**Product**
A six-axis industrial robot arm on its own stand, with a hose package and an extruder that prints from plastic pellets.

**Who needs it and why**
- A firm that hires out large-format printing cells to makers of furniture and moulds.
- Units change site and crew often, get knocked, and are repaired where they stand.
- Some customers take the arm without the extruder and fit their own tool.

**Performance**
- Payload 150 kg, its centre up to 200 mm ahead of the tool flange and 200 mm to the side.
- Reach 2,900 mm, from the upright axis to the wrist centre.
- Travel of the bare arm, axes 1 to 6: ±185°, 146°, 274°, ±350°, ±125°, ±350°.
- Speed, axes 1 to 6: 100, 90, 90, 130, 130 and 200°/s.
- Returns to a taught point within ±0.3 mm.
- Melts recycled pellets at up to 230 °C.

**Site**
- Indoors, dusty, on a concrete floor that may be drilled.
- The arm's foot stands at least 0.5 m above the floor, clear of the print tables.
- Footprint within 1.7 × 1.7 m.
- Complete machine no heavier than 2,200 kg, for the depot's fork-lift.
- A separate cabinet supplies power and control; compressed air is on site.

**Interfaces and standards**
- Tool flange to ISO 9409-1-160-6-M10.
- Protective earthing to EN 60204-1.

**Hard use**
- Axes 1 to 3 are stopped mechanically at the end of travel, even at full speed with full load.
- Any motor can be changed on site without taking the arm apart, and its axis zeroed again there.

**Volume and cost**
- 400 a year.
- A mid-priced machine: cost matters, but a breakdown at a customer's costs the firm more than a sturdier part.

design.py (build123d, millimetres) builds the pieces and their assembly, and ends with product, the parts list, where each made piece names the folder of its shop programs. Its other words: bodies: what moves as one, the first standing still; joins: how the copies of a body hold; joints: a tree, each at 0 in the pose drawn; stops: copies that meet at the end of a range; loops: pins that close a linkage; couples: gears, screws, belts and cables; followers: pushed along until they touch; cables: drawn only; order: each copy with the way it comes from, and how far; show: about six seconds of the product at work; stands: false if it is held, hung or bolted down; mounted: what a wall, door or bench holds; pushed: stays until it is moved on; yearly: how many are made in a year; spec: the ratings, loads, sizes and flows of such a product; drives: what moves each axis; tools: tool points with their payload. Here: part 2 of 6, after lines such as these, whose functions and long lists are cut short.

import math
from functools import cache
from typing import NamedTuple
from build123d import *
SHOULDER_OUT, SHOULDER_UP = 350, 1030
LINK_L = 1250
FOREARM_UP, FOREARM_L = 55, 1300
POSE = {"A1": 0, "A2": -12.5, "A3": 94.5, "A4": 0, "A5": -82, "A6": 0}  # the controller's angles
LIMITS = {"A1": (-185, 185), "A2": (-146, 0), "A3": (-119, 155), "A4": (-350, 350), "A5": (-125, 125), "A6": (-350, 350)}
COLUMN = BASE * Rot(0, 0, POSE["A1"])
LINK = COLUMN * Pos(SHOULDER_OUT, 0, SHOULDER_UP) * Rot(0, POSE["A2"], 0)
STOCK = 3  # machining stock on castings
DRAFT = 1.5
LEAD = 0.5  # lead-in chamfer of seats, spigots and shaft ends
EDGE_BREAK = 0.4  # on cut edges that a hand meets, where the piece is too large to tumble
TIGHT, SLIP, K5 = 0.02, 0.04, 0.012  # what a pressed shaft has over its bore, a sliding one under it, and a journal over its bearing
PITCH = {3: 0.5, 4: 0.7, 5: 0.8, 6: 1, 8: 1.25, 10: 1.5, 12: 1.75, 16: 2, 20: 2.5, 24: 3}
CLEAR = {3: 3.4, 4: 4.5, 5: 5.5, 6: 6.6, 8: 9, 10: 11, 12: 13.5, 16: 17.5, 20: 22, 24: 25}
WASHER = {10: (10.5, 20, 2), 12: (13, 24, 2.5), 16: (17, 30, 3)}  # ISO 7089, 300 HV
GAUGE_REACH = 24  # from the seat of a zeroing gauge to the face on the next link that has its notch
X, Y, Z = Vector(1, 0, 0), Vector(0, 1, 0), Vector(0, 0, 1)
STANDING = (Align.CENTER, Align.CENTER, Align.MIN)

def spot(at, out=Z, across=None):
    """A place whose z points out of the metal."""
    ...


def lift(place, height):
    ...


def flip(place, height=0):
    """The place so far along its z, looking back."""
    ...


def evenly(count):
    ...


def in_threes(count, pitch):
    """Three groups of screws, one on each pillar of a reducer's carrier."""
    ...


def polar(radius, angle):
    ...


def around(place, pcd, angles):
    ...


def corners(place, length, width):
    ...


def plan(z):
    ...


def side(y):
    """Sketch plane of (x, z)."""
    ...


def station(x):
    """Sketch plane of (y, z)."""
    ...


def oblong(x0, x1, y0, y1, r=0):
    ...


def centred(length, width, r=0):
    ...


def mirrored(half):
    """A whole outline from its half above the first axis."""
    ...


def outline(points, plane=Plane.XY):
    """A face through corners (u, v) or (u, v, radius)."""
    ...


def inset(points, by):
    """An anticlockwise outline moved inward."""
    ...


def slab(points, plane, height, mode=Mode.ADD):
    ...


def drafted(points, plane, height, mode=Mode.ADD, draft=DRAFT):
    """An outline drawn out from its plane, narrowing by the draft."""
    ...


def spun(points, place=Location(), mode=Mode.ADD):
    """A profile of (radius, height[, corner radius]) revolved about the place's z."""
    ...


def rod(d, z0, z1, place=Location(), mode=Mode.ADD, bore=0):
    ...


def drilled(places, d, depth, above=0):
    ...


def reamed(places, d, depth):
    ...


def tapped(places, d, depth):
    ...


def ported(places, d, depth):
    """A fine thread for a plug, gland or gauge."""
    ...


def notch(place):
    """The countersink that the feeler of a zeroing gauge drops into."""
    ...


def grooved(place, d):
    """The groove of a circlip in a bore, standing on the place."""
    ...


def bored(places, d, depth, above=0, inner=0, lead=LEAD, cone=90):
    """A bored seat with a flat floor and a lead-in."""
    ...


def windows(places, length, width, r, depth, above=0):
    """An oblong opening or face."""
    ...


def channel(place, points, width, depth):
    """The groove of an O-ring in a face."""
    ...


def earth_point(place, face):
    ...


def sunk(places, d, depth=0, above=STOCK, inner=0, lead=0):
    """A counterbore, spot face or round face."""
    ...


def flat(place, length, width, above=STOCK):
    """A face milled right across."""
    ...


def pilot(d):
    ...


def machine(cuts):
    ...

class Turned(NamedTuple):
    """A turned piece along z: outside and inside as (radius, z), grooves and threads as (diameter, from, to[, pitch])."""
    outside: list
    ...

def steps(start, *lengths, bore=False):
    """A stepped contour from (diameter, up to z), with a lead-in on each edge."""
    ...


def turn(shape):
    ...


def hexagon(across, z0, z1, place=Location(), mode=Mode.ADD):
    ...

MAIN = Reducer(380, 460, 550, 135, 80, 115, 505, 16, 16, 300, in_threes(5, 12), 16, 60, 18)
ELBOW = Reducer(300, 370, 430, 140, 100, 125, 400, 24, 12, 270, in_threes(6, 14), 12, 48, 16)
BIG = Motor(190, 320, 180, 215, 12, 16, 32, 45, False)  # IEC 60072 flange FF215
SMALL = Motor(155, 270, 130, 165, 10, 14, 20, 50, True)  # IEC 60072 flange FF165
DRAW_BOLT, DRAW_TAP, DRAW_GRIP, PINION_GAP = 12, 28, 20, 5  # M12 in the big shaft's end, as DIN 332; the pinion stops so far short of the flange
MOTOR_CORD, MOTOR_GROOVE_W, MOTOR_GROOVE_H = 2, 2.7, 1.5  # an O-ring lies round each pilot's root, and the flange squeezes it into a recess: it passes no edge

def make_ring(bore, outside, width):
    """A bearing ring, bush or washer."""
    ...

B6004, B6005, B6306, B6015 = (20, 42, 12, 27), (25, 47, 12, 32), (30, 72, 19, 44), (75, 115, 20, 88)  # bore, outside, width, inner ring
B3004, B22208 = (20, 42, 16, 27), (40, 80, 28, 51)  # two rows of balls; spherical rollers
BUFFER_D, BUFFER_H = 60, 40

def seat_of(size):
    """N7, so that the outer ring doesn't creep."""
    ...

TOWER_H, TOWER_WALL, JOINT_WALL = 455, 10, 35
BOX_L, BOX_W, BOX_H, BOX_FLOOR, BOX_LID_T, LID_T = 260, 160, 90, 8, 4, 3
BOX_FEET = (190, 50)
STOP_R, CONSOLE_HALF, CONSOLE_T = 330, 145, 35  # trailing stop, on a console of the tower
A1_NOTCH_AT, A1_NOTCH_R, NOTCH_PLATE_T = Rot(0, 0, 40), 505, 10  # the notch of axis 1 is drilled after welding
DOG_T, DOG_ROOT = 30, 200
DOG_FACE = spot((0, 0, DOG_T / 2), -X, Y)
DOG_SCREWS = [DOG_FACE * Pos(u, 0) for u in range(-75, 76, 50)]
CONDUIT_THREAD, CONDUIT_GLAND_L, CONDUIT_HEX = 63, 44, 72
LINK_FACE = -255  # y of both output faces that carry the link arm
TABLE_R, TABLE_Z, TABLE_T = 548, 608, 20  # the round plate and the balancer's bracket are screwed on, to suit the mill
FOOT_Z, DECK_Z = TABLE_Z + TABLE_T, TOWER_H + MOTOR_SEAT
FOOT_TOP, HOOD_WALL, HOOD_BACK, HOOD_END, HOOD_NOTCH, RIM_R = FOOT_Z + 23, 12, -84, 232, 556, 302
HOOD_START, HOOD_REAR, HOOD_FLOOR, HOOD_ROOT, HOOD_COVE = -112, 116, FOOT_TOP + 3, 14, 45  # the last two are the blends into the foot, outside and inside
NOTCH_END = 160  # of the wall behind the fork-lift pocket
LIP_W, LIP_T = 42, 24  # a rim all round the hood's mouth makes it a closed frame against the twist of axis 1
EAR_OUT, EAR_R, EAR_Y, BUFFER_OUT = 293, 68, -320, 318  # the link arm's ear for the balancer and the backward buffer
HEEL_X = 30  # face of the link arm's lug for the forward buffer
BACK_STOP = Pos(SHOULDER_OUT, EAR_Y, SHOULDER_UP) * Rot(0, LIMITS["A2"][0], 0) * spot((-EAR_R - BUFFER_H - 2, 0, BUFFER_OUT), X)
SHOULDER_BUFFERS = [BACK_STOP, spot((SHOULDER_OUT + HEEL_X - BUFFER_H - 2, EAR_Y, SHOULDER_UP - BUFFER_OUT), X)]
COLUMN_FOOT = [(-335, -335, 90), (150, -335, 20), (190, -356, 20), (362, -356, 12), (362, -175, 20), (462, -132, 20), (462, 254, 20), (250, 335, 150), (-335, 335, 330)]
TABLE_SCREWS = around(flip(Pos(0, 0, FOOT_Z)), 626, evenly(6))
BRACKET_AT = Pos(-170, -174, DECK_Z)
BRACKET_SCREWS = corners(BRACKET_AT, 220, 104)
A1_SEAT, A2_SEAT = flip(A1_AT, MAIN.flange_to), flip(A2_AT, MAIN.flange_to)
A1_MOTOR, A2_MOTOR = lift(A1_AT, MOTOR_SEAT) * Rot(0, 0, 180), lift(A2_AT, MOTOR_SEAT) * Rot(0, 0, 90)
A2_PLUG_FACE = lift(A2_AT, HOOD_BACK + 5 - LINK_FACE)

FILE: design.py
COLUMN_PLUGS = [Pos(-150, 60, DECK_Z), A2_PLUG_FACE * Pos(0, -170), A2_PLUG_FACE * Pos(40, 190)]  # fill of axis 1, fill and drain of axis 2
FEED_RIB_AT, FEED_RIB, FEED_RIB_H = lift(A2_PLUG_FACE, -7) * Rot(0, 0, -65), oblong(120, 268, -22, 22, 12), 32  # in the hood, feeds the motor's boss as it freezes
A2_GAUGE_R, NOTCH_UP = 325, 76  # the notches of axes 2 and 3 stand so far off the link arm's faces
A2_GAUGE = spot((SHOULDER_OUT, LINK_FACE + NOTCH_UP + GAUGE_REACH, SHOULDER_UP + A2_GAUGE_R), Y)  # zero with the link arm upright
DOG_AT, DOG_GRIP, DOG_PAD_OUT = spot((DOG_T / 2 - STOP_R, 0, FOOT_Z), -X, -Z), 28, 352


def spigot_bore(g, seat, depth, hole):
    return bored([seat], pilot(g.body), depth, inner=hole, lead=g.seal().lead(), cone=60)


def reducer_seat(g, seat, depth):
    """Spigot bore and tapped holes for a reducer's case."""
    return spigot_bore(g, seat, g.height - g.flange_to + 1, g.body - 16) + tapped(g.case_holes(seat), g.case_screw, depth)


def motor_seat(m, seat, depth, hole):
    return (bored([seat], m.pilot + 2 * MOTOR_GROOVE_W, MOTOR_GROOVE_H, inner=hole, lead=0) + bored([lift(seat, -MOTOR_GROOVE_H)], pilot(m.pilot), 5 - MOTOR_GROOVE_H, inner=hole)
            + tapped(m.holes(seat), m.screw, depth))


MOTOR_DECK = flat(A1_MOTOR, BIG.square, BIG.square)
COLUMN_CUTS = (sunk([A1_SEAT], 556, inner=452) + reducer_seat(MAIN, A1_SEAT, 28) + sunk(TABLE_SCREWS, 44) + tapped(TABLE_SCREWS[:-1], 10, 27) + tapped(TABLE_SCREWS[-1:], 10, HOOD_FLOOR - FOOT_Z + 4)
               + sunk([A2_SEAT], 556, inner=452) + reducer_seat(MAIN, A2_SEAT, 28)
               + sunk([A2_MOTOR], 290, inner=80) + motor_seat(BIG, A2_MOTOR, 22, 80)
               + MOTOR_DECK + sunk([A1_MOTOR], 196, inner=80) + motor_seat(BIG, A1_MOTOR, 22, 80)
               + flat(BRACKET_AT, 290, 160) + tapped(BRACKET_SCREWS, 16, 21)
               + flat(spot((-DOG_PAD_OUT - 9, 0, FOOT_Z), Z, Y), DOG_ROOT + 10, 20, DECK_Z - FOOT_Z) + tapped(SHOULDER_BUFFERS, 12, 17)
               + flat(DOG_AT * flip(DOG_FACE), DOG_ROOT + 10, 50) + sunk([DOG_AT * lift(p, DOG_GRIP) for p in DOG_SCREWS], 28)
               + drilled([DOG_AT * flip(p) for p in DOG_SCREWS], CLEAR[16], DOG_GRIP + STOCK + 1)
               + sunk(COLUMN_PLUGS[:1], 42) + sunk(COLUMN_PLUGS[1:], 28, above=6) + ported(COLUMN_PLUGS, 16, 44) + ported([A2_GAUGE], 10, 19))


def hood_outline(r, wall=0):
    """The shoulder's hood from the side: round about axis 2, flat toward the motor of axis 1, and drawn in to the foot."""
    front, top = SHOULDER_OUT + r, SHOULDER_UP + r
    points = inset([(HOOD_REAR, FOOT_Z + 10), (440, FOOT_Z + 10), (446, 690, 60), (front, SHOULDER_UP - 0.42 * r, r - 4), (front, top, r - 2), (HOOD_REAR, top, 215)], wall)
    if not wall:
        return points
    floor = HOOD_FLOOR + wall - HOOD_WALL  # inside, both walls thicken toward the foot
    return [(HOOD_REAR + wall + 6, floor, HOOD_COVE), (398 - wall / 6, floor, 2 * HOOD_COVE)] + points[3:]


@cache
def column_casting():
    with BuildPart() as part:
        drafted(COLUMN_FOOT, plan(FOOT_Z + 1), FOOT_TOP - FOOT_Z - 1)
        drafted(inset(oblong(HOOD_REAR, 442, HOOD_START, HOOD_END, 6), -3), plan(FOOT_TOP - 1), 36, draft=7)  # the hood's root
        fillet(part.faces().filter_by(Plane.XY).sort_by(Axis.Z)[1].inner_wires()[0].edges(), HOOD_ROOT)
        loft([outline(hood_outline(r), side(y)) for y, r in ((HOOD_START, 297), (60, 294), (HOOD_END, 280))])
        spun([(0, -STOCK), (275, -STOCK), (286, 62), (0, 62)], flip(A1_SEAT))
        for place in TABLE_SCREWS:
            spun([(0, -3), (18, -3), (16, STOCK), (0, STOCK)], place)
        drafted(oblong(-DOG_PAD_OUT, -290, -DOG_ROOT / 2 - 4, DOG_ROOT / 2 + 4, 6), plan(FOOT_Z + 1), DOG_GRIP + STOCK - 1)  # pad of the dog
        drafted(oblong(-STOP_R - 18, 18 - STOP_R, -DOG_ROOT / 2 - 2, DOG_ROOT / 2 + 2, 4), plan(FOOT_Z + 1), -STOCK - 1)
        pad = DECK_Z - FOOT_TOP + 2
        drafted(oblong(-94, 87, -94, 94, 20), plan(DECK_Z - pad), pad + STOCK, draft=3)
        drafted(centred(282, 152, 16), Plane(lift(BRACKET_AT, -pad)), pad + STOCK, draft=5)
        for place, r in ((A1_MOTOR, 96), (COLUMN_PLUGS[0], 18)):
            spun([(0, -pad), (r + 2, -pad), (r, STOCK), (0, STOCK)], place)
        spun([(0, -42), (RIM_R, -42, 12), (RIM_R, 38, 8), (284, 38, 4), (281, STOCK), (0, STOCK)], A2_SEAT)
        slab(oblong(-20, 20, -20, 36, 12), Plane(A2_GAUGE), -16)  # lug of the gauge
        for x in (330, 385):
            slab(oblong(x, x + 16, FOOT_Z + 10, 750), side(-100), 36)  # ribs under the rim
        slope, front = [(BACK_STOP * Pos(s * (BUFFER_D / 2 + 2), 0)).position for s in (-1, 1)], SHOULDER_BUFFERS[1].position.X
        slab([(215, FOOT_Z + 10), (front, FOOT_Z + 10), (front, slope[0].Z, 6), *[(p.X, p.Z) for p in slope]], side(-288), 64)  # buffer block
        slab([(268, FOOT_Z + 10), (286, FOOT_Z + 10), (286, 705, 6), (268, 705, 6)], side(-100), 195)  # its rib
        loft([outline(hood_outline(r, HOOD_WALL), side(y)) for y, r in ((HOOD_BACK, 297), (60, 294), (HOOD_END - LIP_T, 282))], mode=Mode.SUBTRACT)
        slab(hood_outline(280, LIP_W), side(HOOD_END), LIP_T, Mode.SUBTRACT)
        slab([(HOOD_NOTCH - 14, 802), (HOOD_NOTCH + 53, 892), (HOOD_NOTCH - 14, 892)], side(NOTCH_END), NOTCH_END - HOOD_BACK)
        slab(oblong(-62, 146, 815, 879, 30), station(HOOD_NOTCH), 80, Mode.SUBTRACT)  # seat for a fork-lift pocket
        spun([(0, -36), (145, -36), (135, STOCK), (0, STOCK)], A2_MOTOR)
        drafted(FEED_RIB, Plane(FEED_RIB_AT), FEED_RIB_H)
        for place in COLUMN_PLUGS[1:]:
            spun([(0, -7), (18, -7), (16, STOCK), (0, STOCK)], place)
        for seat in (A1_SEAT, A2_SEAT):  # room for spigot, crank gears and pinion
            spun([(0, STOCK), (227, STOCK), (226, -23), (208, -23), (204, -45, 10), (47, -45, 8), (46, -58), (48, -95), (0, -95)], seat, Mode.SUBTRACT)
    return part.part


def make_column():
    with BuildPart() as part:
        add(column_casting())
        machine(COLUMN_CUTS)
    return part.part


RESOLVER_BOX = Rot(0, 0, 122) * Pos(425, 0, FOOT_Z) * Rot(0, 0, 90)
HARNESS_R, HARNESS_HOLE = 418, 70
SLOT_OUTLINE = [(-TABLE_R - 20, -100), (42 - HARNESS_R, -100, 20), (42 - HARNESS_R, 62, 30), (-42 - HARNESS_R, 62, 30), (-42 - HARNESS_R, -35, 10),
                (-TABLE_R - 20, -35)]  # the harness slides in sideways
SLOT_COVER_AT = Pos(-HARNESS_R, 20, FOOT_Z)
SLOT_COVER_OUTLINE, SLOT_COVER_SCREWS = oblong(-102, 52, -142, 62, 8), [Pos(u, v) for u in (-88, 38) for v in (-131, 50)]
SLOT_COVER_CUTS = drilled([lift(p, LID_T) for p in SLOT_COVER_SCREWS], CLEAR[6], LID_T) + drilled([Pos(0, 0, LID_T)], CONDUIT_THREAD + 1, LID_T)
RAIL_R, RAIL_W, RAIL_H = 535, 20, 58  # rail with three slots for the range cams of axis 1
RAIL_SECTION = [(-RAIL_W / 2, -RAIL_H / 2), (RAIL_W / 2, -RAIL_H / 2),
                *[p for v in (-17, 0, 17) for p in ((RAIL_W / 2, v - 4), (3, v - 4), (3, v + 4), (RAIL_W / 2, v + 4))], (RAIL_W / 2, RAIL_H / 2), (-RAIL_W / 2, RAIL_H / 2)]
RAIL_SCREWS = around(Location(), 2 * RAIL_R - 7, evenly(6))
RAIL_CUTS = tapped([lift(p, RAIL_H / 2) for p in RAIL_SCREWS], 6, 13)
ANGLE_AT = Pos(-362, -366, FOOT_Z) * Rot(0, 0, -22)  # bracket of the first hose holder
ANGLE_T, ANGLE_R, ANGLE_W, ANGLE_FOOT, ANGLE_H = 6, 8, 80, 58, 195
ANGLE_SCREWS = [Pos(u, 42, ANGLE_T) for u in (-22, 22)]
ANGLE_STUD = spot((0, 0, 160), -Y)
ANGLE_CUTS = drilled(ANGLE_SCREWS, CLEAR[8], ANGLE_T + 1) + drilled([ANGLE_STUD], CLEAR[12], ANGLE_T + 1)
A1_GAUGE = A1_NOTCH_AT * Pos(A1_NOTCH_R, 0, FOOT_Z)
TABLE_CUTS = (drilled([flip(p) for p in TABLE_SCREWS], CLEAR[10], TABLE_T + 1) + drilled([lift(p, FOOT_Z) for p in RAIL_SCREWS], CLEAR[6], TABLE_T + 1)
              + ported([A1_GAUGE], 10, TABLE_T + 3)
              + tapped(corners(RESOLVER_BOX, *BOX_FEET) + [SLOT_COVER_AT * p for p in SLOT_COVER_SCREWS], 6, TABLE_T + 2)
              + tapped([ANGLE_AT * lift(p, -ANGLE_T) for p in ANGLE_SCREWS], 8, TABLE_T + 3))


def column_plate_blank():
    with BuildPart() as part:
        rod(2 * TABLE_R, TABLE_Z, FOOT_Z, bore=580)
        slab(SLOT_OUTLINE, plan(TABLE_Z), TABLE_T, Mode.SUBTRACT)
        slab(oblong(-STOP_R - 20, 0, -DOG_ROOT / 2 - 5, DOG_ROOT / 2 + 5, 6), plan(TABLE_Z), TABLE_T, Mode.SUBTRACT)  # for the dog
    return part.part


def make_column_plate():
    with BuildPart() as part:
        add(column_plate_blank())
        chamfer(part.edges().filter_by(Plane.XY), EDGE_BREAK)
        machine(TABLE_CUTS)
    return part.part


def make_slot_cover():
    with BuildPart() as part:
        slab(SLOT_COVER_OUTLINE, Plane.XY, LID_T)
        machine(SLOT_COVER_CUTS)
    return part.part


def make_cam_rail():
    with BuildPart() as part:
        spun([(RAIL_R + u, v) for u, v in RAIL_SECTION])
        machine(RAIL_CUTS)
    return part.part


def make_holder_angle():
    with BuildPart() as part:
        slab([(0, 0, ANGLE_R + ANGLE_T), (ANGLE_FOOT, 0), (ANGLE_FOOT, ANGLE_T), (ANGLE_T, ANGLE_T, ANGLE_R), (ANGLE_T, ANGLE_H), (0, ANGLE_H)], station(-ANGLE_W / 2), ANGLE_W)
        machine(ANGLE_CUTS)
    return part.part


# ---------------------------------------------------------------- counterbalance
# Oil on the rod's side, 66 bar with the link arm upright and 89 bar stretched out, pulls with up to 34 kN: 9,200 of the 12,000 Nm on axis 2.
# The stroke moves 1.3 l into 5.6 l of accumulators, which keep a tenth as a reserve of oil; a fast stroke reaches 100 bar.
# The piston has 25 to go at the end of the range, so the buffer is squeezed by two thirds before it can meet the gland.
PIVOT = Vector(-552, -246, 1010)
EYE_W, PIN_D, PIN_FLANGE_D, PIN_PCD = 40, B22208[0], 96, 76
PIN_SEAT = 54  # from the cylinder's middle to the face that a pin stands on
THRUST_WASHER = (50.5, PIN_FLANGE_D, 4)  # keeps the cylinder from rolling on its spherical bearings, and leaves it half a degree of tilt
EYE_ROOM = EYE_W / 2 + THRUST_WASHER[2] + 0.4
CYLINDER_BORE, CYLINDER_D, CYLINDER_FROM, CYLINDER_TO, ROD_D = 80, 100, 70, 524, 40


def ear_at(angle):
    return (Pos(SHOULDER_OUT, PIVOT.Y, SHOULDER_UP) * Rot(0, angle, 0) * Pos(0, 0, EAR_OUT)).position


BALANCER_L = (ear_at(POSE["A2"]) - PIVOT).length
BALANCER = COLUMN * spot(PIVOT, ear_at(POSE["A2"]) - PIVOT, Z)  # z along the cylinder, x up
PISTON_FROM, PISTON_H, ROD_END, BOTTOM_SPIGOT, GLAND_IN, GLAND_OUT = -532, 36, -68, 4, 40, 14  # the first and third from the rod eye's centre
BEARING_FROM, BEARING_TO = PIN_SEAT - B22208[2] / 2, PIN_SEAT + B22208[2] / 2
PIN = Turned(steps(-20, (25 - SLIP, 0), (PIN_FLANGE_D, PIN_SEAT - EYE_ROOM), (50, BEARING_FROM), (PIN_D + K5, BEARING_TO - 0.3)))
PIN_CUTS = tapped(around(flip(Location()), PIN_PCD, evenly(4)), 12, PIN_SEAT - EYE_ROOM + 4) + tapped([Pos(0, 0, PIN.outside[-1][1])], 10, 20)
RETAINER_TOP = PIN_SEAT + EYE_ROOM + 8
RETAINER = Turned(steps(BEARING_TO, (50, PIN_SEAT + EYE_ROOM), (PIN_FLANGE_D, RETAINER_TOP)), steps(BEARING_TO, (11, RETAINER_TOP), bore=True))
MOUTH_D, MOUTH_THREAD, BORE_END = 84, 90, CYLINDER_TO - 50


def barrel_shape(bore):
    """The mouth is wider than the piston's seal as far as the oil port; cones of 15 and 20 degrees lead the seals in."""
    mouth = steps(CYLINDER_TO - 16, (MOUTH_THREAD, CYLINDER_TO), bore=True)[2:]
    inside = (steps(CYLINDER_FROM, (bore, BORE_END), bore=True)[:2] + [(bore / 2, BORE_END), (MOUTH_D / 2, BORE_END + 7), (MOUTH_D / 2, CYLINDER_TO - 19),
                                                                      (MOUTH_D / 2 + 1, CYLINDER_TO - 16), (MOUTH_THREAD / 2, CYLINDER_TO - 16)] + mouth)
    return Turned(steps(CYLINDER_FROM, (CYLINDER_D, CYLINDER_TO)), inside,
                  inner_grooves=[(MOUTH_THREAD + 1, CYLINDER_TO - 16, CYLINDER_TO - 13)], inner_threads=[(MOUTH_THREAD, CYLINDER_TO - 13, CYLINDER_TO, 2)])


BARREL = barrel_shape(CYLINDER_BORE)
BARREL_AT, OIL_WAY, UNION_D, UNION_L = Rot(0, 0, -35), 14, 24, 40  # 100 l/min at full speed
OIL_PORT = spot((CYLINDER_D / 2 - 2, 0, BORE_END + 8 + OIL_WAY / 2), X)
BARREL_CUTS = sunk([OIL_PORT], UNION_D + 1) + drilled([OIL_PORT], OIL_WAY, 12)
BOTTOM = Turned(steps(CYLINDER_FROM - 14, (CYLINDER_D, CYLINDER_FROM), (CYLINDER_BORE - 0.3, CYLINDER_FROM + BOTTOM_SPIGOT)))
BREATHER = flip(Pos(0, -32, CYLINDER_FROM - 14))
BOTTOM_CUTS = ported([BREATHER], 10, 22)
CUP_W, CUP_H, STRIP_T = 5, 7, 1.5  # section of the U-cups, and thickness of the guide strips
GLAND_SEAL_Z, ROD_GUIDE_Z, ROD_GUIDE_W, ROD_SEAL_Z, WIPER_Z = -23.5, -36, 15, -6, 7
GLAND_ROOT, BACK_UP_Z, BACK_UP_T = MOUTH_D - 3.2, GLAND_SEAL_Z + 1.3, 1.4  # a back-up ring on the side of the O-ring away from the oil
GLAND = Turned(steps(-GLAND_IN, (64, -27), (MOUTH_D - SLIP, -13), (MOUTH_THREAD, 0), (CYLINDER_D, GLAND_OUT)), steps(-GLAND_IN, (ROD_D + 0.4, GLAND_OUT), bore=True),
               [(MOUTH_THREAD - 3, -4, 0), (GLAND_ROOT, GLAND_SEAL_Z - 1.5, BACK_UP_Z + BACK_UP_T)],
               [(ROD_D + 2 * STRIP_T, ROD_GUIDE_Z, ROD_GUIDE_Z + ROD_GUIDE_W + 0.2), (ROD_D + 2 * CUP_W, ROD_SEAL_Z - CUP_H - 1, ROD_SEAL_Z), (ROD_D + 8, WIPER_Z, WIPER_Z + 4)],
               [(MOUTH_THREAD, -13, -4, 2)])
GLAND_CUTS = drilled(around(Pos(0, 0, GLAND_OUT), 72, (90, 270)), 8, 6)  # for a pin spanner
PISTON_SEAL_Z, PISTON_GUIDES, PISTON_GUIDE_W = 14, (4, 26), 6
PISTON = Turned(steps(0, (CYLINDER_BORE - 0.4, PISTON_H)), grooves=[(CYLINDER_BORE - 2 * CUP_W, PISTON_SEAL_Z, PISTON_SEAL_Z + CUP_H + 1)]
                + [(CYLINDER_BORE - 2 * STRIP_T, z, z + PISTON_GUIDE_W + 0.2) for z in PISTON_GUIDES])
PISTON_CUTS = tapped([Pos(0, 0, PISTON_H)], 24, PISTON_H + 6)
ROD_STEPS = steps(PISTON_FROM + 1, (24, PISTON_FROM + PISTON_H), (ROD_D, ROD_END), (24, ROD_END + 22))
PISTON_ROD = Turned(ROD_STEPS[:5] + [(ROD_D / 2, ROD_END - 5.5), (ROD_D / 2 - 1.5, ROD_END)] + ROD_STEPS[7:],  # a cone of 15 degrees leads the gland's seals on
                    grooves=[(20, PISTON_FROM + PISTON_H - 5, PISTON_FROM + PISTON_H), (20, ROD_END, ROD_END + 5)],
                    threads=[(24, PISTON_FROM + 1, PISTON_FROM + PISTON_H - 5, 3), (24, ROD_END + 5, ROD_END + 22, 3)])
ROD_EYE_OUTLINE = mirrored([(54, 54, 53), (-30, 54, 50), (ROD_END, 24, 8)])
EYE_SHOULDER = (EYE_W - B22208[2]) / 2
EYE_BORE = (bored([Pos(0, 0, EYE_W)], seat_of(B22208), EYE_W - EYE_SHOULDER) + grooved(Pos(0, 0, EYE_W - EYE_SHOULDER), B22208[1])
            + sunk([flip(Location())], 72, EYE_SHOULDER + 0.5, 0))
ROD_EYE_CUTS = EYE_BORE + tapped([spot((ROD_END, 0, EYE_W / 2), -X)], 24, 26.5)
REAR_EYE_OUTLINE = mirrored([(CYLINDER_FROM - 14, 44, 3), (25, 80, 50), (-80, 80, 78)])
MANIFOLD_AT, MANIFOLD_T, MANIFOLD_TOP, MANIFOLD_RIGHT, MANIFOLD_LEFT = Pos(0, 0, 250), 40, 300, 40, -246
GALLERY_X, GALLERY_Y, GALLERY_Z, SPOT_FACE = 135, -45, 23, 1.5
MANIFOLD_OUTLINE = [(15, -55), (108, MANIFOLD_LEFT, 15), (165, MANIFOLD_LEFT, 30), (MANIFOLD_TOP, -150, 15), (MANIFOLD_TOP, -20, 10), (215, -2, 40),
                    (158, MANIFOLD_RIGHT, 10), (25, MANIFOLD_RIGHT)]
ACCUMULATOR_D, ACCUMULATOR_L, PLUG_THREAD = 170, 235, 14
ACCUMULATORS = [flip(Pos(168, GALLERY_Y, SPOT_FACE)), flip(Pos(GALLERY_X, -215, SPOT_FACE))]
HOSE_PORT, GAUGE_PORT = Pos(GALLERY_X, -110, MANIFOLD_T), Pos(GALLERY_X, 5, MANIFOLD_T - SPOT_FACE)
TEST_PORTS = [Pos(x, GALLERY_Y, MANIFOLD_T - SPOT_FACE) for x in (200, 255)]
GALLERIES = [lift(spot(at, out), -SPOT_FACE) for at, out in (((GALLERY_X, MANIFOLD_RIGHT, GALLERY_Z), Y), ((GALLERY_X, MANIFOLD_LEFT, GALLERY_Z), -Y),
                                                             ((MANIFOLD_TOP, GALLERY_Y, GALLERY_Z), X))]  # shut by the filling valve and two plugs
MANIFOLD_CUTS = (sunk(ACCUMULATORS, 50) + sunk(GALLERIES + TEST_PORTS + [GAUGE_PORT], 29) + drilled(GALLERIES, OIL_WAY, 166) + drilled([HOSE_PORT], OIL_WAY, 15)
                 + ported(ACCUMULATORS, 22, PLUG_THREAD + 3) + ported([GAUGE_PORT], 10, 12) + ported(TEST_PORTS + GALLERIES, 16, PLUG_THREAD + 3))
BRACKET_PIN = spot(PIVOT + Y * PIN_SEAT, -Y)
BRACKET_FOOT, BRACKET_BOSS = 27, 60
BRACKET_CUTS = ([c for out in (Y, -Y) for c in flat(spot(BRACKET_AT.position - Z * 10 - out, out, X), 290, 20, 74)]
                + drilled([flip(p) for p in BRACKET_SCREWS], CLEAR[16], BRACKET_FOOT + 6)
                + sunk([BRACKET_PIN], 130) + reamed([BRACKET_PIN], 25, 24) + drilled(around(BRACKET_PIN, PIN_PCD, evenly(4)), CLEAR[12], BRACKET_BOSS + 5)
                + sunk([flip(BRACKET_PIN, -BRACKET_BOSS)], 130) + sunk([lift(p, BRACKET_FOOT) for p in BRACKET_SCREWS], 30, above=5))


@cache
def bracket_casting():
    middle = side(BRACKET_AT.position.Y)
    web = [(-300, DECK_Z + 8), (-30, DECK_Z + 8), (-30, DECK_Z + 45, 20), (PIVOT.X + 30, PIVOT.Z + 42), (PIVOT.X - 42, PIVOT.Z - 30), (-300, DECK_Z + 60, 40)]
    with BuildPart() as part:
        for way, half in ((-1, 35), (1, 15)):
            drafted(web, middle, way * half, draft=5)
            loft([outline(oblong(-303 + e, -27 - e, DECK_Z - STOCK - 2 + e, DECK_Z + BRACKET_FOOT + 4 - e), middle.offset(way * v)) for v, e in ((0, 0), (72, 2))])
        spun([(0, STOCK), (56, STOCK, 4), (60, -18), (57, -BRACKET_BOSS - STOCK, 4), (0, -BRACKET_BOSS - STOCK)], BRACKET_PIN)
    return part.part

def make_balancer_bracket():
    with BuildPart() as part:
        add(bracket_casting())
        machine(BRACKET_CUTS)
    return part.part


def make_balancer_pin():
    with BuildPart() as part:
        turn(PIN)
        machine(PIN_CUTS)
    return part.part


def make_pin_retainer():
    with BuildPart() as part:
        turn(RETAINER)
    return part.part


def make_balancer_barrel():
    with BuildPart() as part:
        turn(BARREL)
        machine(BARREL_CUTS)
    return part.part


def make_balancer_bottom():
    with BuildPart() as part:
        turn(BOTTOM)
        machine(BOTTOM_CUTS)
    return part.part


def make_balancer_gland():
    with BuildPart() as part:
        turn(GLAND)
        machine(GLAND_CUTS)
    return part.part


def make_piston():
    with BuildPart() as part:
        turn(PISTON)
        machine(PISTON_CUTS)
    return part.part


def make_piston_rod():
    with BuildPart() as part:
        turn(PISTON_ROD)
    return part.part


def make_rod_eye():
    with BuildPart() as part:
        slab(ROD_EYE_OUTLINE, Plane.XY, EYE_W)
        machine(ROD_EYE_CUTS)
    return part.part


def make_cylinder_eye():
    with BuildPart() as part:
        slab(REAR_EYE_OUTLINE, Plane.XY, EYE_W)
        machine(EYE_BORE)
    return part.part


def manifold_blank():
    with BuildPart() as part:
        slab(MANIFOLD_OUTLINE, Plane.XY, MANIFOLD_T)
        rod(CYLINDER_D + 0.4, 0, MANIFOLD_T, mode=Mode.SUBTRACT)
    return part.part


def make_manifold():
    with BuildPart() as part:
        add(manifold_blank())
        machine(MANIFOLD_CUTS)
    return part.part


def make_thrust_washer():
    return make_ring(*THRUST_WASHER)


def make_u_cup(bore):
    """Its back is on z = 0; both lips are drawn free."""
    a, b = bore / 2, bore / 2 + CUP_W
    with BuildPart() as part:
        spun([(a + 0.1, 0), (b - 0.1, 0), (b + 0.5, CUP_H), (b - 1.3, CUP_H), ((a + b) / 2, CUP_H / 2), (a + 1.3, CUP_H), (a - 0.5, CUP_H)])
    return part.part


def make_rod_wiper():
    r = ROD_D / 2
    with BuildPart() as part:
        spun([(r + 0.8, 0), (r + 4, 0), (r + 4, 3.9), (r - 0.4, 3.9)])
    return part.part


def make_test_coupling():
    with BuildPart() as part:
        rod(16, -8, 0)
        hexagon(22, 0, 10)
        turn(Turned(steps(9, (16, 18), (20, 38))))
    return part.part


def make_accumulator():
    with BuildPart() as part:
        spun([(0, 12), (7, 12), (7, -PLUG_THREAD), (11, -PLUG_THREAD), (11, 0), (20, 0), (20, 16), (ACCUMULATOR_D / 2, 16, 55), (ACCUMULATOR_D / 2, ACCUMULATOR_L - 14, 60), (14, ACCUMULATOR_L - 14),
              (14, ACCUMULATOR_L), (0, ACCUMULATOR_L)])
        hexagon(41, 0, 14)
    return part.part


def make_pressure_gauge():
    with BuildPart() as part:
        with BuildLine():
            FilletPolyline((0, 0, 0), (0, 0, 75), (-75, 60, 75), radius=20)
        with BuildSketch():
            Circle(5)
        sweep()
        rod(10, -10, 0, bore=4)
        hexagon(17, 0, 18)
        spun([(0, 0), (42, 0, 5), (42, 26), (37, 26), (37, 23), (0, 23)], spot((-105, 48, 75), Y))
    return part.part


def make_filling_valve():
    with BuildPart() as part:
        rod(16, -PLUG_THREAD, 0, bore=6)
        hexagon(24, 0, 12)
        spun([(0, 12), (10, 12), (10, 30), (19, 30), (19, 80, 12), (0, 80)])
    return part.part


def make_weld_union():
    with BuildPart() as part:
        rod(UNION_D, 0, UNION_L)
        hexagon(30, 18, UNION_L - 4)
        rod(OIL_WAY, 0, UNION_L, mode=Mode.SUBTRACT)
    return part.part


def make_breather():
    with BuildPart() as part:
        rod(10, -10, 0)
        hexagon(14, 0, 7)
        rod(7, -10, 7, mode=Mode.SUBTRACT)
    return part.part


# ---------------------------------------------------------------- link arm: x along it, z outward from the reducers' faces
LINK_OWN = LINK * spot((0, LINK_FACE, 0), -Y)
LINK_WALL, LINK_BACK, LINK_PARTING = 14, 6, 50
LINK_STOCK = 4  # on the reducers' faces and pilots
LINK_ROWS = [  # x, half height, z of the shoulder line, lower edge, upper edge and z of the outer face
    (0, 237, 150, -175, 175, 205), (210, 240, 132, -122, 134, 212), (420, 238, 116, -80, 110, 215), (630, 231, 112, -56, 104, 216), (840, 220, 118, -40, 104, 217),
    (1045, 204, 126, -36, 100, 217), (LINK_L, 184, 132, -36, 90, 217)]
HUB_R, BOSS_R, BOSS_H, BOSS_FACE, BOSS_WALL = 241, 190, 155, 140, 14
BOSS_SIDE = 24  # the side of the elbow's boss is thick enough to feed its rim as the casting freezes
MOUTH_FROM, MOUTH_TO, MOUTH_R = 845, 1080, 40
MOUTH_OUTLINE = [(864, -52), (888, -82), (MOUTH_TO, -146, MOUTH_R), (MOUTH_TO, 163, MOUTH_R), (888, 131), (864, 108)]
BOSS_ROOF = BOSS_FACE - BOSS_WALL
MOUTH_LIPS = [(MOUTH_FROM, 215), (MOUTH_TO - MOUTH_R, BOSS_ROOF, 60), (LINK_L + 20, BOSS_ROOF), (LINK_L + 20, 215)]  # inside, they thicken toward the boss
ELBOW_END = Pos(LINK_L, 0)
LINK_ENDS = [(Location(), MAIN), (ELBOW_END, ELBOW)]
HUB_COVER_AT = Pos(0, 0, 168) * Rot(0, -9, 0)
HUB_OPENING, HUB_COVER_D = 332, 376
HUB_COVER_SCREWS = around(Location(), 358, evenly(6))
HUB_COVER_CUTS = drilled([lift(p, LID_T) for p in HUB_COVER_SCREWS], CLEAR[6], LID_T) + drilled([Pos(0, 0, LID_T)], HARNESS_HOLE, LID_T)
EAR_T, EAR_H, EAR_BOSS, EAR_WALL = 40, 95, 98, 203  # two cheeks on the ear carry the twist of its overhung pin into the hub
EAR_PIN = flip(Pos(0, EAR_OUT, LINK_FACE - PIVOT.Y + PIN_SEAT))
EAR_SCREWS = around(flip(EAR_PIN, -EAR_T), PIN_PCD, evenly(4))
LUG_R, LUG_W, LUG_SPAN = 252, 44, 22  # meets the forearm's buffers
FOOT_L, FOOT_W, FOOT_T = 130, 120, 10  # foot of a holder tube
FOOT_SCREWS = corners(Location(), 96, 90)
LINK_PAD = Pos(600, -20, 222)
LINK_EARTH = Pos(-125, 0, JOINT_WALL)  # in the hub
HARNESS_CLIP, CLIP_EYE, CLIP_T, SHEATH_D = Pos(90, 90, JOINT_WALL + STOCK) * Rot(0, 0, 30), spot((0, 33, 25), X), 2, 44  # the fixed end of the elbow's loop
# The arm is too long for the mill in one piece. Its two castings are dowelled and screwed together at inner flanges, whose 450 kN of preload
# stay shut up to 25 kNm against the drives' peak of 16
LINK_JOINT, LINK_FLANGE_T, BACK_FACE_R = spot((720, 0, 0), X, Y), 25, 50
LINK_WAY = [(-157, 72, 2), (157, 72, 2), (78, 150, 2), (-28, 150, 2)]  # the flanges' opening and the screws' seat are drawn round this
LINK_SCREWS = [LINK_JOINT * Pos(p) for p in ((-150, 40), (-50, 40), (50, 40), (150, 40), (184, 78), (140, 134), (70, 182), (-20, 182), (-109, 138), (-184, 78))]
LINK_DOWELS = [LINK_JOINT * Pos(u, 40) for u in (-100, 100)]  # a round and a diamond pin
LINK_JOINT_FACE, BACK_FACE = LINK_JOINT * Pos(0, 111), Plane(lift(LINK_JOINT, LINK_FLANGE_T))


def carrier_seat(place, g):
    """Face, pilot and screw holes for a reducer's output, with a spot face under each washer."""
    outer, inner, through = flip(place), lift(place, JOINT_WALL), JOINT_WALL + STOCK + 1
    cored = g.output / 2 - 2 * LINK_STOCK
    return (sunk([outer], 384, above=LINK_STOCK, inner=cored) + bored([outer], pilot(g.output / 2), through, inner=cored)
            + drilled(g.out_holes(outer), CLEAR[g.out_screw], through) + sunk(g.out_holes(inner), WASHER[g.out_screw][1] + 1))


LINK_CUTS = (carrier_seat(*LINK_ENDS[0]) + sunk([EAR_PIN], EAR_BOSS + 2) + reamed([EAR_PIN], 25, 24) + drilled(around(EAR_PIN, PIN_PCD, evenly(4)), CLEAR[12], EAR_T + STOCK + 1)
             + sunk(EAR_SCREWS, 26) + flat(LINK_PAD, FOOT_L + 20, FOOT_W + 20) + tapped([LINK_PAD * p for p in FOOT_SCREWS], 10, 18)
             + flat(LINK_JOINT_FACE, 460, 220) + tapped(LINK_SCREWS, 12, LINK_FLANGE_T + 4) + bored(LINK_DOWELS, 10, 10)
             + tapped([HUB_COVER_AT * p for p in HUB_COVER_SCREWS], 6, LINK_WALL + 3) + notch(flip(Pos(A2_GAUGE_R, 0, -NOTCH_UP))) + earth_point(LINK_EARTH, 28) + tapped([HARNESS_CLIP], 6, 12))
LINK_HEAD_CUTS = (carrier_seat(*LINK_ENDS[1]) + sunk(ELBOW.out_holes(lift(ELBOW_END, BOSS_FACE)) + around(lift(ELBOW_END, BOSS_FACE), 208, in_threes(2, 22)), 25, BOSS_WALL + 2, lead=LEAD)
                  + flat(flip(LINK_JOINT_FACE), 460, 220) + drilled([flip(p) for p in LINK_SCREWS], CLEAR[12], LINK_FLANGE_T + STOCK + 1) + bored([flip(p) for p in LINK_DOWELS], 10.02, 11)
                  + notch(flip(Pos(LINK_L - LUG_R, 0, -NOTCH_UP))))


def link_section(row, wall=0):
    x, half, shoulder, lower, upper, top = row
    flank = [(half - 3, LINK_BACK, 28), (half, LINK_PARTING), (half - 4, shoulder, 45)]
    return outline(inset(flank + [(upper, top, 45), (lower, top, 45)] + [(-p[0], *p[1:]) for p in reversed(flank)], wall), station(x))


@cache
def link_skin():
    with BuildPart() as part:
        loft([link_section(row) for row in LINK_ROWS])
        slab([(MOUTH_FROM - 40, 260), (MOUTH_FROM + 40, 180, 60), (MOUTH_TO, BOSS_H - 9, 300), (LINK_L + 20, BOSS_H - 9), (LINK_L + 20, 260)], side(300), 600, Mode.SUBTRACT)
        spun([(0, LINK_BACK - 1), (HUB_R - 3, LINK_BACK - 1, 20), (HUB_R, LINK_PARTING), (HUB_R - 4, 125, 60), (185, 200), (0, 200)])
        slab(centred(900, 700), Plane(HUB_COVER_AT), 200, Mode.SUBTRACT)
        spun([(0, -LINK_STOCK), (BOSS_R - 2, -LINK_STOCK), (BOSS_R, LINK_PARTING), (BOSS_R - 3, BOSS_H, 14), (0, BOSS_H)], ELBOW_END)
        spun([(0, BOSS_FACE - 7), (80, BOSS_FACE - 7, 4), (85, BOSS_FACE, 4), (156, BOSS_FACE, 6), (166, BOSS_H + 8), (0, BOSS_H + 8)], ELBOW_END, Mode.SUBTRACT)
        spun([(0, -LINK_STOCK), (186, -LINK_STOCK), (194, LINK_BACK + 2), (0, LINK_BACK + 2)])
        ear = [(-92, 205), (92, 205), (EAR_R, EAR_OUT - 25), (EAR_R, EAR_OUT + 56, 12), (-EAR_R, EAR_OUT + 56, 12), (-EAR_R, EAR_OUT - 25)]
        heel = [(HEEL_X, -BUFFER_OUT - 22, 6), (HEEL_X + 40, -BUFFER_OUT - 22, 10), (HEEL_X + 130, -220), (HEEL_X, -220)]
        for lug, thick in ((ear, EAR_H), (heel, BUFFER_D - 10)):
            for z in (2, thick - 2):
                drafted(lug, plan(LINK_PARTING), EAR_PIN.position.Z + z - LINK_PARTING)
        drafted(oblong(-46, 46, EAR_OUT - 50, EAR_OUT + 2 * EAR_R, 14), plan(EAR_PIN.position.Z + EAR_T + STOCK), EAR_H - EAR_T, Mode.SUBTRACT, -DRAFT)
        slab([(EAR_OUT + EAR_R + 1, 96), (EAR_OUT + EAR_R + 1, 150), (EAR_OUT - 30, 150)], station(-100), 200, Mode.SUBTRACT)
        spun([(0, -3), (EAR_BOSS / 2, -3), (EAR_BOSS / 2 - 1, STOCK), (0, STOCK)], EAR_PIN)
        arc = [(*polar(LUG_R + LUG_W / 2, 180 + a), 6) for a in (-LUG_SPAN, -7, 7, LUG_SPAN)] + [(*polar(LUG_R - LUG_W / 2 + 3, 180 + a), 6) for a in (LUG_SPAN, 7, -7, -LUG_SPAN)]
        drafted(arc, Plane(lift(ELBOW_END, LINK_BACK + 2)), -NOTCH_UP - LINK_BACK - 2)
        drafted(centred(34, 44, 10), Plane(Pos(A2_GAUGE_R, 0, LINK_BACK + 2)), -NOTCH_UP - LINK_BACK - 2)  # post of the notch of axis 2
        drafted(centred(FOOT_L + 16, FOOT_W + 16, 16), Plane(lift(LINK_PAD, -30)), 30 + STOCK, draft=10)
    return part.part


@cache
def link_room():
    """The core, with its ways out through mouth, hub and both pilots."""
    with BuildPart() as part:
        loft([link_section(row, LINK_WALL) for row in LINK_ROWS])
        spun([(0, 25), (HUB_R - 16, 25, 10), (HUB_R - 17, 120, 45), (175, 188), (0, 188)])
        slab(centred(900, 700), Plane(lift(HUB_COVER_AT, -LINK_WALL)), 200, Mode.SUBTRACT)
        rod(2 * (BOSS_R - BOSS_SIDE), 25, BOSS_H, ELBOW_END)
        slab(MOUTH_LIPS, side(250), 500, Mode.SUBTRACT)
        slab(MOUTH_OUTLINE, plan(115), 105)
        rod(2 * BOSS_R + 6, BOSS_ROOF, 300, ELBOW_END, Mode.SUBTRACT)
        slab([(-150, EAR_WALL), (100, EAR_WALL), (190, 240), (-150, 240)], Plane.XY, 135, Mode.SUBTRACT)  # the wall is thicker under the ear
        for place, g in LINK_ENDS:
            spun([(0, 0), (g.output / 2 + 75, 0), (g.output / 2 + 2, JOINT_WALL + STOCK), (0, JOINT_WALL + STOCK)], place, Mode.SUBTRACT)
            rod(g.output / 2 - 2 * LINK_STOCK, -LINK_STOCK - 20, JOINT_WALL + STOCK + 1, place)
        rod(HUB_OPENING, 100, 225)
        slab(centred(600, 600), Plane(lift(LINK_JOINT, -LINK_FLANGE_T)), 2 * LINK_FLANGE_T + STOCK, Mode.SUBTRACT)
        slab(inset(LINK_WAY, -14), Plane(lift(LINK_JOINT, -2 * LINK_FLANGE_T)), 4 * LINK_FLANGE_T)
    return part.part


def link_half(shape, sense):
    """What lies toward the elbow (1) or the shoulder (-1), with stock on the joint."""
    with BuildPart() as part:
        add(shape)
        split(bisect_by=Plane(lift(LINK_JOINT, -sense * STOCK).position, z_dir=X * sense))
    return part.part


def make_link_arm():
    skin, room = link_half(link_skin(), -1), link_room()
    with BuildPart() as part:
        add(skin)
        add(room, mode=Mode.SUBTRACT)
        machine(LINK_CUTS)
    return part.part


def make_link_arm_head():
    skin, room = link_half(link_skin(), 1), link_room()
    with BuildPart() as part:
        add(skin)
        add(room, mode=Mode.SUBTRACT)
        slab(inset(LINK_WAY, -BACK_FACE_R), BACK_FACE, STOCK + 1, Mode.SUBTRACT)
        machine(LINK_HEAD_CUTS)
    return part.part


def make_hub_cover():
    with BuildPart() as part:
        Cylinder(HUB_COVER_D / 2, LID_T, align=STANDING)
        chamfer(part.edges().sort_by(Axis.Z)[-1], EDGE_BREAK)
        machine(HUB_COVER_CUTS)
    return part.part


def make_grommet():
    """Slit, so that it goes round the leads once they are laid."""
    with BuildPart() as part:
        r = HARNESS_HOLE / 2
        spun([(r - 6, -3), (r + 4, -3), (r + 4, 0), (r, 0), (r, LID_T), (r + 6, LID_T), (r + 4, LID_T + 4), (r - 6, LID_T + 4)])
        slab(oblong(0, HARNESS_HOLE, -0.1, 0.1), plan(-3), LID_T + 7, Mode.SUBTRACT)
    return part.part


def make_harness_clip():
    """A rubber-lined band, drawn shut by its screw."""
    with BuildPart() as part:
        slab(oblong(-10, 10, -8, CLIP_EYE.position.Y, 4), Plane.XY, CLIP_T)
        rod(2 * CLIP_EYE.position.Z - 0.4, -10, 10, CLIP_EYE, bore=SHEATH_D)
        rod(CLEAR[6], 0, CLIP_T, mode=Mode.SUBTRACT)
    return part.part


# ---------------------------------------------------------------- forearm
ARM_REAR, ARM_FRONT, ARM_WALL, ARM_HALF = -215, 620, 12, 92
ARM_ROWS = [  # x, underside, top, half width, corner radius
    (ARM_REAR - STOCK, -197, 307, ARM_HALF, 20), (-110, -190, 281, ARM_HALF, 20), (0, -187, 259, ARM_HALF, 20), (100, -183, 241, ARM_HALF, 20),
    (200, -176, 225, 94, 24), (300, -162, 212, 112, 55), (400, -138, 206, 136, 112), (500, -110, 203, 143, 132), (600, -91, 201, 145, 138)]
ARM_LIP = [(-95, 264), (0, 245), (100, 227), (200, 211), (318, 194, 60), (356, 100), (368, 104), (327, 205, 72), (200, 223), (100, 239), (0, 257), (-95, 276)]  # shields the harness
HORN_DRAFT = 1.1
MOTOR_FACE = -290
GEAR_M, GEAR_Z, GEAR_W, BACKLASH = 2.5, 35, 22, 0.15  # all wrist drive gears
SHAFT_PITCH = GEAR_M * GEAR_Z
SPACER_L, SPACER_D, SPACER_SPIGOT, SPACER_WEB = 200, 305, 260, 20
SPACER_SPIGOT_L, SPACER_RIM_GAP = 5, 0.2  # the spigot's end bears on the forearm, under the screws, and the rim stands clear
A3_AT = spot((0, LINK_FACE, 0), Y)
A3_SEAT, A3_MOTOR_Y = flip(A3_AT, ELBOW.flange_to), 100
A3_MOTOR = spot((0, A3_MOTOR_Y, 0), Y, -X)


def on_arm_axis(x, up=0, out=X):
    return spot((x, 0, FOREARM_UP + up), out, Z)


def elbow_buffer(limit, way):
    """Where a buffer stands, just clear of the link arm's lug at that end of the range."""
    return Rot(0, 180 - limit - way * LUG_SPAN, 0) * spot((LUG_R - 3, -210, way * (BUFFER_H + 2)), Z * -way - Y * math.tan(math.radians(HORN_DRAFT)))


def seal_seats(mouths):
    return bored(mouths, SHAFT_SEAL[1], SHAFT_SEAL_DEPTH, cone=60) + sunk([lift(p, -SHAFT_SEAL_DEPTH) for p in mouths], SHAFT_HOLE, 5, 0)


SHAFT_LINES = {"A4": SHAFT_PITCH, "A5": -SHAFT_PITCH, "A6": 0}
REAR_SEATS = [on_arm_axis(ARM_REAR, up, -X) for up in SHAFT_LINES.values()]
WRIST_MOTORS = {axis: spot((MOTOR_FACE, 0, FOREARM_UP + 2 * up), -X, Y) for axis, up in SHAFT_LINES.items()}
HOUSING_SCREWS = [on_arm_axis(ARM_REAR, up, -X) * Pos(0, v) for up in (-210, -SHAFT_PITCH, SHAFT_PITCH, 210) for v in (-75, 75)]
SPACER_AT = on_arm_axis(ARM_FRONT)
SPACER_SCREWS = around(Location(), 220, [a for a in range(0, 360, 30) if a % 180])
ELBOW_BUFFERS = [elbow_buffer(LIMITS["A3"][1], 1), elbow_buffer(LIMITS["A3"][0], -1)]
ARM_PAD = Pos(-30, -15, 274) * Rot(0, 11, 0)
FEED_PAD, FEED_PAD_T = oblong(-175, -55, -30, 30, 8), 33  # inside, from the rear wall to that pad, which it feeds as the casting freezes
LOAD_BOSS = Pos(390, 0, 262)
CLAMP_PAD = spot((352, -141, 25), -Y)
CLAMP_SCREWS = [CLAMP_PAD * Pos(u, 0) for u in (-57, 57)]
HARNESS_PORTS = [spot((172, s * (ARM_HALF + 4), 185), Y * s) for s in (-1, 1)]
ARM_PLUGS = [spot(out * 210 - Y * 107, out) for out in (-X, -Z)]  # fill and drain of axis 3
HOUSING_DOWELS = [on_arm_axis(ARM_REAR, s * 150, -X) * Pos(0, s * 72) for s in (-1, 1)]  # a round and a diamond pin
KEEPER_T, KEEPER_OUTLINE = 3, centred(2 * SHAFT_PITCH + 64, 70, 20)  # holds the rear bearings, which locate the shafts
KEEPER_AT, KEEPER_SCREWS = on_arm_axis(ARM_REAR, 0, -X), corners(Location(), 110, 50)
KEEPER_CUTS = drilled([Pos(up, 0, KEEPER_T) for up in SHAFT_LINES.values()], 40, KEEPER_T) + drilled([lift(p, KEEPER_T) for p in KEEPER_SCREWS], CLEAR[6], KEEPER_T)
ELBOW_SEAL, ELBOW_WALL = (50, 72, 8), lift(A3_SEAT, -37)  # shuts the oil room of the reducer off from the hollow arm
ELBOW_PINION = [(ELBOW_SEAL[0], 180), (32, A3_MOTOR_Y - LINK_FACE - 62), (54, A3_MOTOR_Y - LINK_FACE - PINION_GAP)]
# The gears at both ends of the arm reach 12.8 m/s and run in oil: 1.4 l in the motor housing, 4.5 l in the spacer with the reducer of axis 4,
# so that a gear of each pair dips however the arm points. A seal behind each bearing of the drive shafts keeps it out of the hollow arm
SHAFT_SEAL, SHAFT_SEAL_DEPTH, SHAFT_HOLE = (28, 40, 7), 9, 34
REAR_SEALS = [lift(p, -B6005[2]) for p in REAR_SEATS]
DUCT_W, DUCT_H, DUCT_R, DUCT_WALL = 70, 50, 24, 1.5  # takes the harness, plugs and all, past the drive shafts
DUCT_L, DUCT_OUTLINE = 2 * HARNESS_PORTS[1].position.Y, centred(DUCT_W, DUCT_H, DUCT_R)
GAUGE_PLATE_AT, GAUGE_PLATE_T = flip(A3_AT, ELBOW.flange_from) * Rot(0, 0, -90), 6  # under two screws of the reducer: zero at 90 degrees
GAUGE_PLATE_SCREWS, A3_GAUGE = around(Location(), ELBOW.case_pcd, (-180 / ELBOW.case_count, 180 / ELBOW.case_count)), flip(Pos(LUG_R, 0))
GAUGE_PLATE_OUTLINE = mirrored([(LUG_R + 16, 14, 8), (212, 42, 8), (182, 42, 3), (188, 0)])
GAUGE_PLATE_CUTS = drilled([lift(p, GAUGE_PLATE_T) for p in GAUGE_PLATE_SCREWS], CLEAR[12], GAUGE_PLATE_T) + ported([A3_GAUGE], 10, GAUGE_PLATE_T + 2)
ARM_CUTS = (sunk([A3_SEAT], ELBOW.flange + 2, inner=320) + reducer_seat(ELBOW, A3_SEAT, 24) + sunk([A3_MOTOR], 280, inner=90) + motor_seat(BIG, A3_MOTOR, 22, 90)
            + flat(on_arm_axis(ARM_REAR, 0, -X), 520, 190) + bored(REAR_SEATS, seat_of(B6005), B6005[2]) + seal_seats(REAR_SEALS) + tapped(HOUSING_SCREWS, 10, 20)
            + bored(HOUSING_DOWELS, 10, 10) + tapped([KEEPER_AT * p for p in KEEPER_SCREWS], 6, 12) + bored([ELBOW_WALL], ELBOW_SEAL[1], ELBOW_SEAL[2] + 1, 1, 56)
            + sunk([SPACER_AT], 310) + bored([SPACER_AT], pilot(SPACER_SPIGOT), SPACER_SPIGOT_L) + tapped([lift(SPACER_AT, -SPACER_SPIGOT_L) * p for p in SPACER_SCREWS], 10, 23)
            + flat(ARM_PAD, FOOT_L + 30, FOOT_W + 30) + tapped([ARM_PAD * p for p in FOOT_SCREWS], 10, 18)
            + flat(LOAD_BOSS * Rot(0, 0, 90), 160, 70) + tapped([LOAD_BOSS], 12, 24)
            + flat(CLAMP_PAD * Rot(0, 0, 90), 70, 146) + tapped(CLAMP_SCREWS, 8, 22)
            + windows(HARNESS_PORTS, DUCT_W + 7, DUCT_H + 7, DUCT_R + 3.5, 0, 4) + windows(HARNESS_PORTS, DUCT_W + 0.2, DUCT_H + 0.2, DUCT_R + 0.1, 27)
            + tapped(ELBOW_BUFFERS, 12, 17)
            + sunk(ARM_PLUGS, 28, above=5) + ported(ARM_PLUGS, 16, 53))


def ridged_section(x, low, top, half, r, wall=0):
    """A rounded box section with a slight ridge on the parting."""
    fall = half * math.tan(math.radians(DRAFT))
    return outline(inset([(0, low), (half, low + fall, r), (half, top - fall, r), (0, top), (-half, top - fall, r), (-half, low + fall, r)], wall), station(x))


@cache
def forearm_skin():
    with BuildPart() as part:
        loft([ridged_section(*row) for row in ARM_ROWS])
        spun([(0, -45), (138, -45), (151, -22, 10), (151, STOCK), (0, STOCK)], SPACER_AT)
        spun([(0, STOCK), (212, STOCK), (215, A3_SEAT.position.Y), (170, -150), (0, -150)], A3_SEAT)
        spun([(0, STOCK), (133, STOCK), (140, -15), (0, -15)], A3_MOTOR)
        ends = [(b * Pos(s * (BUFFER_D / 2 + 1), 0, 2.4)).position for b, order in zip(ELBOW_BUFFERS, ((-1, 1), (1, -1))) for s in order]
        drafted([(p.X, p.Z, 8) for p in ends], side(-85), 157, draft=HORN_DRAFT)  # horn for the buffers
        drafted(ARM_LIP, side(-60), 52)
        slab(centred(FOOT_L + 10, FOOT_W + 10, 10), Plane(lift(ARM_PAD, STOCK)), -28)
        drafted(centred(146, 56, 14), Plane(lift(CLAMP_PAD, -42)), 42 + STOCK)
        for port in HARNESS_PORTS:
            drafted(inset(DUCT_OUTLINE, -6), Plane(lift(port, -17)), 17 + STOCK, draft=9)
        for drop, grow in ((80, 12), (30, 2), (-STOCK, 0)):
            with BuildSketch(Plane(lift(LOAD_BOSS, -drop))):
                Ellipse(26 + grow, 76 + grow)
        loft()
    return part.part


@cache
def forearm_room():
    with BuildPart() as part:
        loft([ridged_section(*row, ARM_WALL) for row in ARM_ROWS])
        slab(centred(600, 900), station(ARM_REAR + 25), ARM_FRONT - ARM_REAR - 60, Mode.INTERSECT)
        slab(centred(220, 50, 24), Plane(lift(SPACER_AT, -45)), 70)
        slab(FEED_PAD, Plane(ARM_PAD), -FEED_PAD_T, Mode.SUBTRACT)
        rod(110, -20, 0, ELBOW_WALL, Mode.SUBTRACT)
        spun([(0, 25), (182, 25), (182, -18), (163, -18), (161, -37, 8), (31, -37), (31, -70), (0, -70)], A3_SEAT)
        rod(250, -36, 0, A3_MOTOR, Mode.SUBTRACT)
        rod(172, -40, -12, A3_MOTOR)
        rod(100, -40, 25, A3_MOTOR)
    return part.part


def make_forearm():
    with BuildPart() as part:
        add(forearm_skin())
        add(forearm_room(), mode=Mode.SUBTRACT)
        machine(ARM_CUTS)
    return part.part


def make_bearing_keeper():
    with BuildPart() as part:
        slab(KEEPER_OUTLINE, Plane.XY, KEEPER_T)
        machine(KEEPER_CUTS)
    return part.part


def make_gauge_plate():
    with BuildPart() as part:
        slab(GAUGE_PLATE_OUTLINE, Plane.XY, GAUGE_PLATE_T)
        machine(GAUGE_PLATE_CUTS)
    return part.part


def make_harness_duct():
    with BuildPart() as part:
        slab(DUCT_OUTLINE, Plane.XY, DUCT_L)
        slab(inset(DUCT_OUTLINE, DUCT_WALL), Plane.XY, DUCT_L, Mode.SUBTRACT)
    return part.part


HOUSING_L, HOUSING_SUNK, HOUSING_ROOM = ARM_REAR - MOTOR_FACE, 14, centred(460, 108, 50)
HOUSING_COVE = 10  # round the floor of the oil room, where the motors' screws end
HOUSING_SEAL, HOUSING_CORD, HOUSING_GROOVE_W, HOUSING_GROOVE_H = inset(HOUSING_ROOM, -6.5), 3, 4, 2.3  # an O-ring 345 x 3
WEIGHT_FACE, WEIGHT_PARTING, WEIGHT_SIDE, WEIGHT_HALF, WEIGHT_WALL, WEIGHT_CORNER = 90, 128, 338, 323, 10, 45
WEIGHT_FOOT = WEIGHT_PARTING - WEIGHT_FACE - 2
WEIGHT_SCREWS = [spot((-250, WEIGHT_FACE, FOREARM_UP + up), Y) for up in (-243, -178, 178, 243)]
WEIGHT_PAIRS = [(16, 60, WEIGHT_SCREWS[::3]), (12, 55, WEIGHT_SCREWS[1:3])]  # thread, length, places; the inner pair ends in the wall of the oil room
HOUSING_PLUGS = [spot((-243, -91, FOREARM_UP - 226), -Y), spot((-243, WEIGHT_FACE, FOREARM_UP + 62), Y)]  # drain; fill and level with the arm level
HOUSING_CUTS = (flat(on_arm_axis(ARM_REAR), 520, 195) + flat(on_arm_axis(MOTOR_FACE, 0, -X), 595, 195) + bored([flip(p) for p in HOUSING_DOWELS], 10.02, 11)
                + [c for seat in WRIST_MOTORS.values() for c in motor_seat(SMALL, seat, 18, 90)] + sunk([on_arm_axis(MOTOR_FACE + 17, s * SHAFT_PITCH) for s in (-1, 1)], 32, above=7)
                + channel(on_arm_axis(ARM_REAR), HOUSING_SEAL, HOUSING_GROOVE_W, HOUSING_GROOVE_H)
                + sunk(HOUSING_PLUGS[:1], 28) + drilled(HOUSING_PLUGS, 10, 77) + ported(HOUSING_PLUGS, 16, 13)
                + sunk([lift(p, HOUSING_L) for p in HOUSING_SCREWS], WASHER[10][1] + 1, HOUSING_SUNK, 0) + drilled([lift(p, HOUSING_L) for p in HOUSING_SCREWS], CLEAR[10], HOUSING_L + 1)
                + flat(spot((-250, WEIGHT_FACE, FOREARM_UP), Y, Z), 595, 95, 5)
                + [c for d, length, pair in WEIGHT_PAIRS for c in tapped(pair, d, length - WEIGHT_FOOT + 2 * PITCH[d])])

@cache
def motor_housing_casting():
    """The forearm's rear end, a casting of its own so that the mill reaches the bearing seats"""
    with BuildPart() as part:
        loft([outline(centred(2 * half, 2 * high, 20), Plane((x, 0, FOREARM_UP), Y, X)) for x, half, high in ((MOTOR_FACE - STOCK, 94, 291), (ARM_REAR + STOCK, ARM_HALF, 250))])
        drafted(HOUSING_ROOM, Plane(on_arm_axis(ARM_REAR + STOCK)), 22 - HOUSING_L - STOCK, Mode.SUBTRACT)
        fillet(part.faces().filter_by(Plane.YZ).sort_by(Axis.X)[1].edges(), HOUSING_COVE)
        for seat in WRIST_MOTORS.values():
            spun([(0, STOCK), (49, STOCK), (50, -25 - HOUSING_COVE), (0, -25 - HOUSING_COVE)], seat, Mode.SUBTRACT)
    return part.part


def make_motor_housing():
    with BuildPart() as part:
        add(motor_housing_casting())
        machine(HOUSING_CUTS)
    return part.part


def make_housing_seal():
    path = outline(HOUSING_SEAL).outer_wire()
    with BuildPart() as part:
        with BuildSketch(Plane(path @ 0, Z, path % 0)):
            Circle(HOUSING_CORD / 2)
        sweep(path=path)
    return part.part


WEIGHT_CORE_HOLES = [spot((-540, WEIGHT_PARTING - 1, FOREARM_UP + up), -Y) for up in (-170, 170)]  # clear of the rear walls
WEIGHT_CUTS = (sunk([flip(p) for p in WEIGHT_SCREWS], 56) + sunk([lift(p, WEIGHT_FOOT) for p in WEIGHT_SCREWS], 30)
               + [c for d, _, pair in WEIGHT_PAIRS for c in drilled([lift(p, WEIGHT_FOOT) for p in pair], CLEAR[d], WEIGHT_FOOT + STOCK + 1)]
               + tapped([Pos(-642, 256, FOREARM_UP + WEIGHT_HALF - 2.5)], 16, 20))  # for a lifting eye


def weight_body(wall=0):
    """The box beside the motors, or with a wall its core."""
    sections = []
    for y in (WEIGHT_PARTING + (wall or -1), WEIGHT_SIDE - wall):
        share = (y - WEIGHT_PARTING) / (WEIGHT_SIDE - WEIGHT_PARTING)
        half = WEIGHT_HALF - 5 * share - 1.5 * wall
        sections.append(outline(oblong(-692 + 6 * share + wall, -308 - 208 * share - 1.5 * wall, FOREARM_UP - half, FOREARM_UP + half), side(y)))
    with BuildPart() as part:
        loft(sections, ruled=True)
        fillet(part.faces().sort_by(Axis.Y)[-1].edges().filter_by(Axis.Z), WEIGHT_CORNER - wall)
        ends = part.faces().sort_by(Axis.Z)
        fillet([edge for face in (ends[0], ends[-1]) for edge in face.edges().sort_by(Axis.Y)[1:]], 14 - wall)
    return part.part
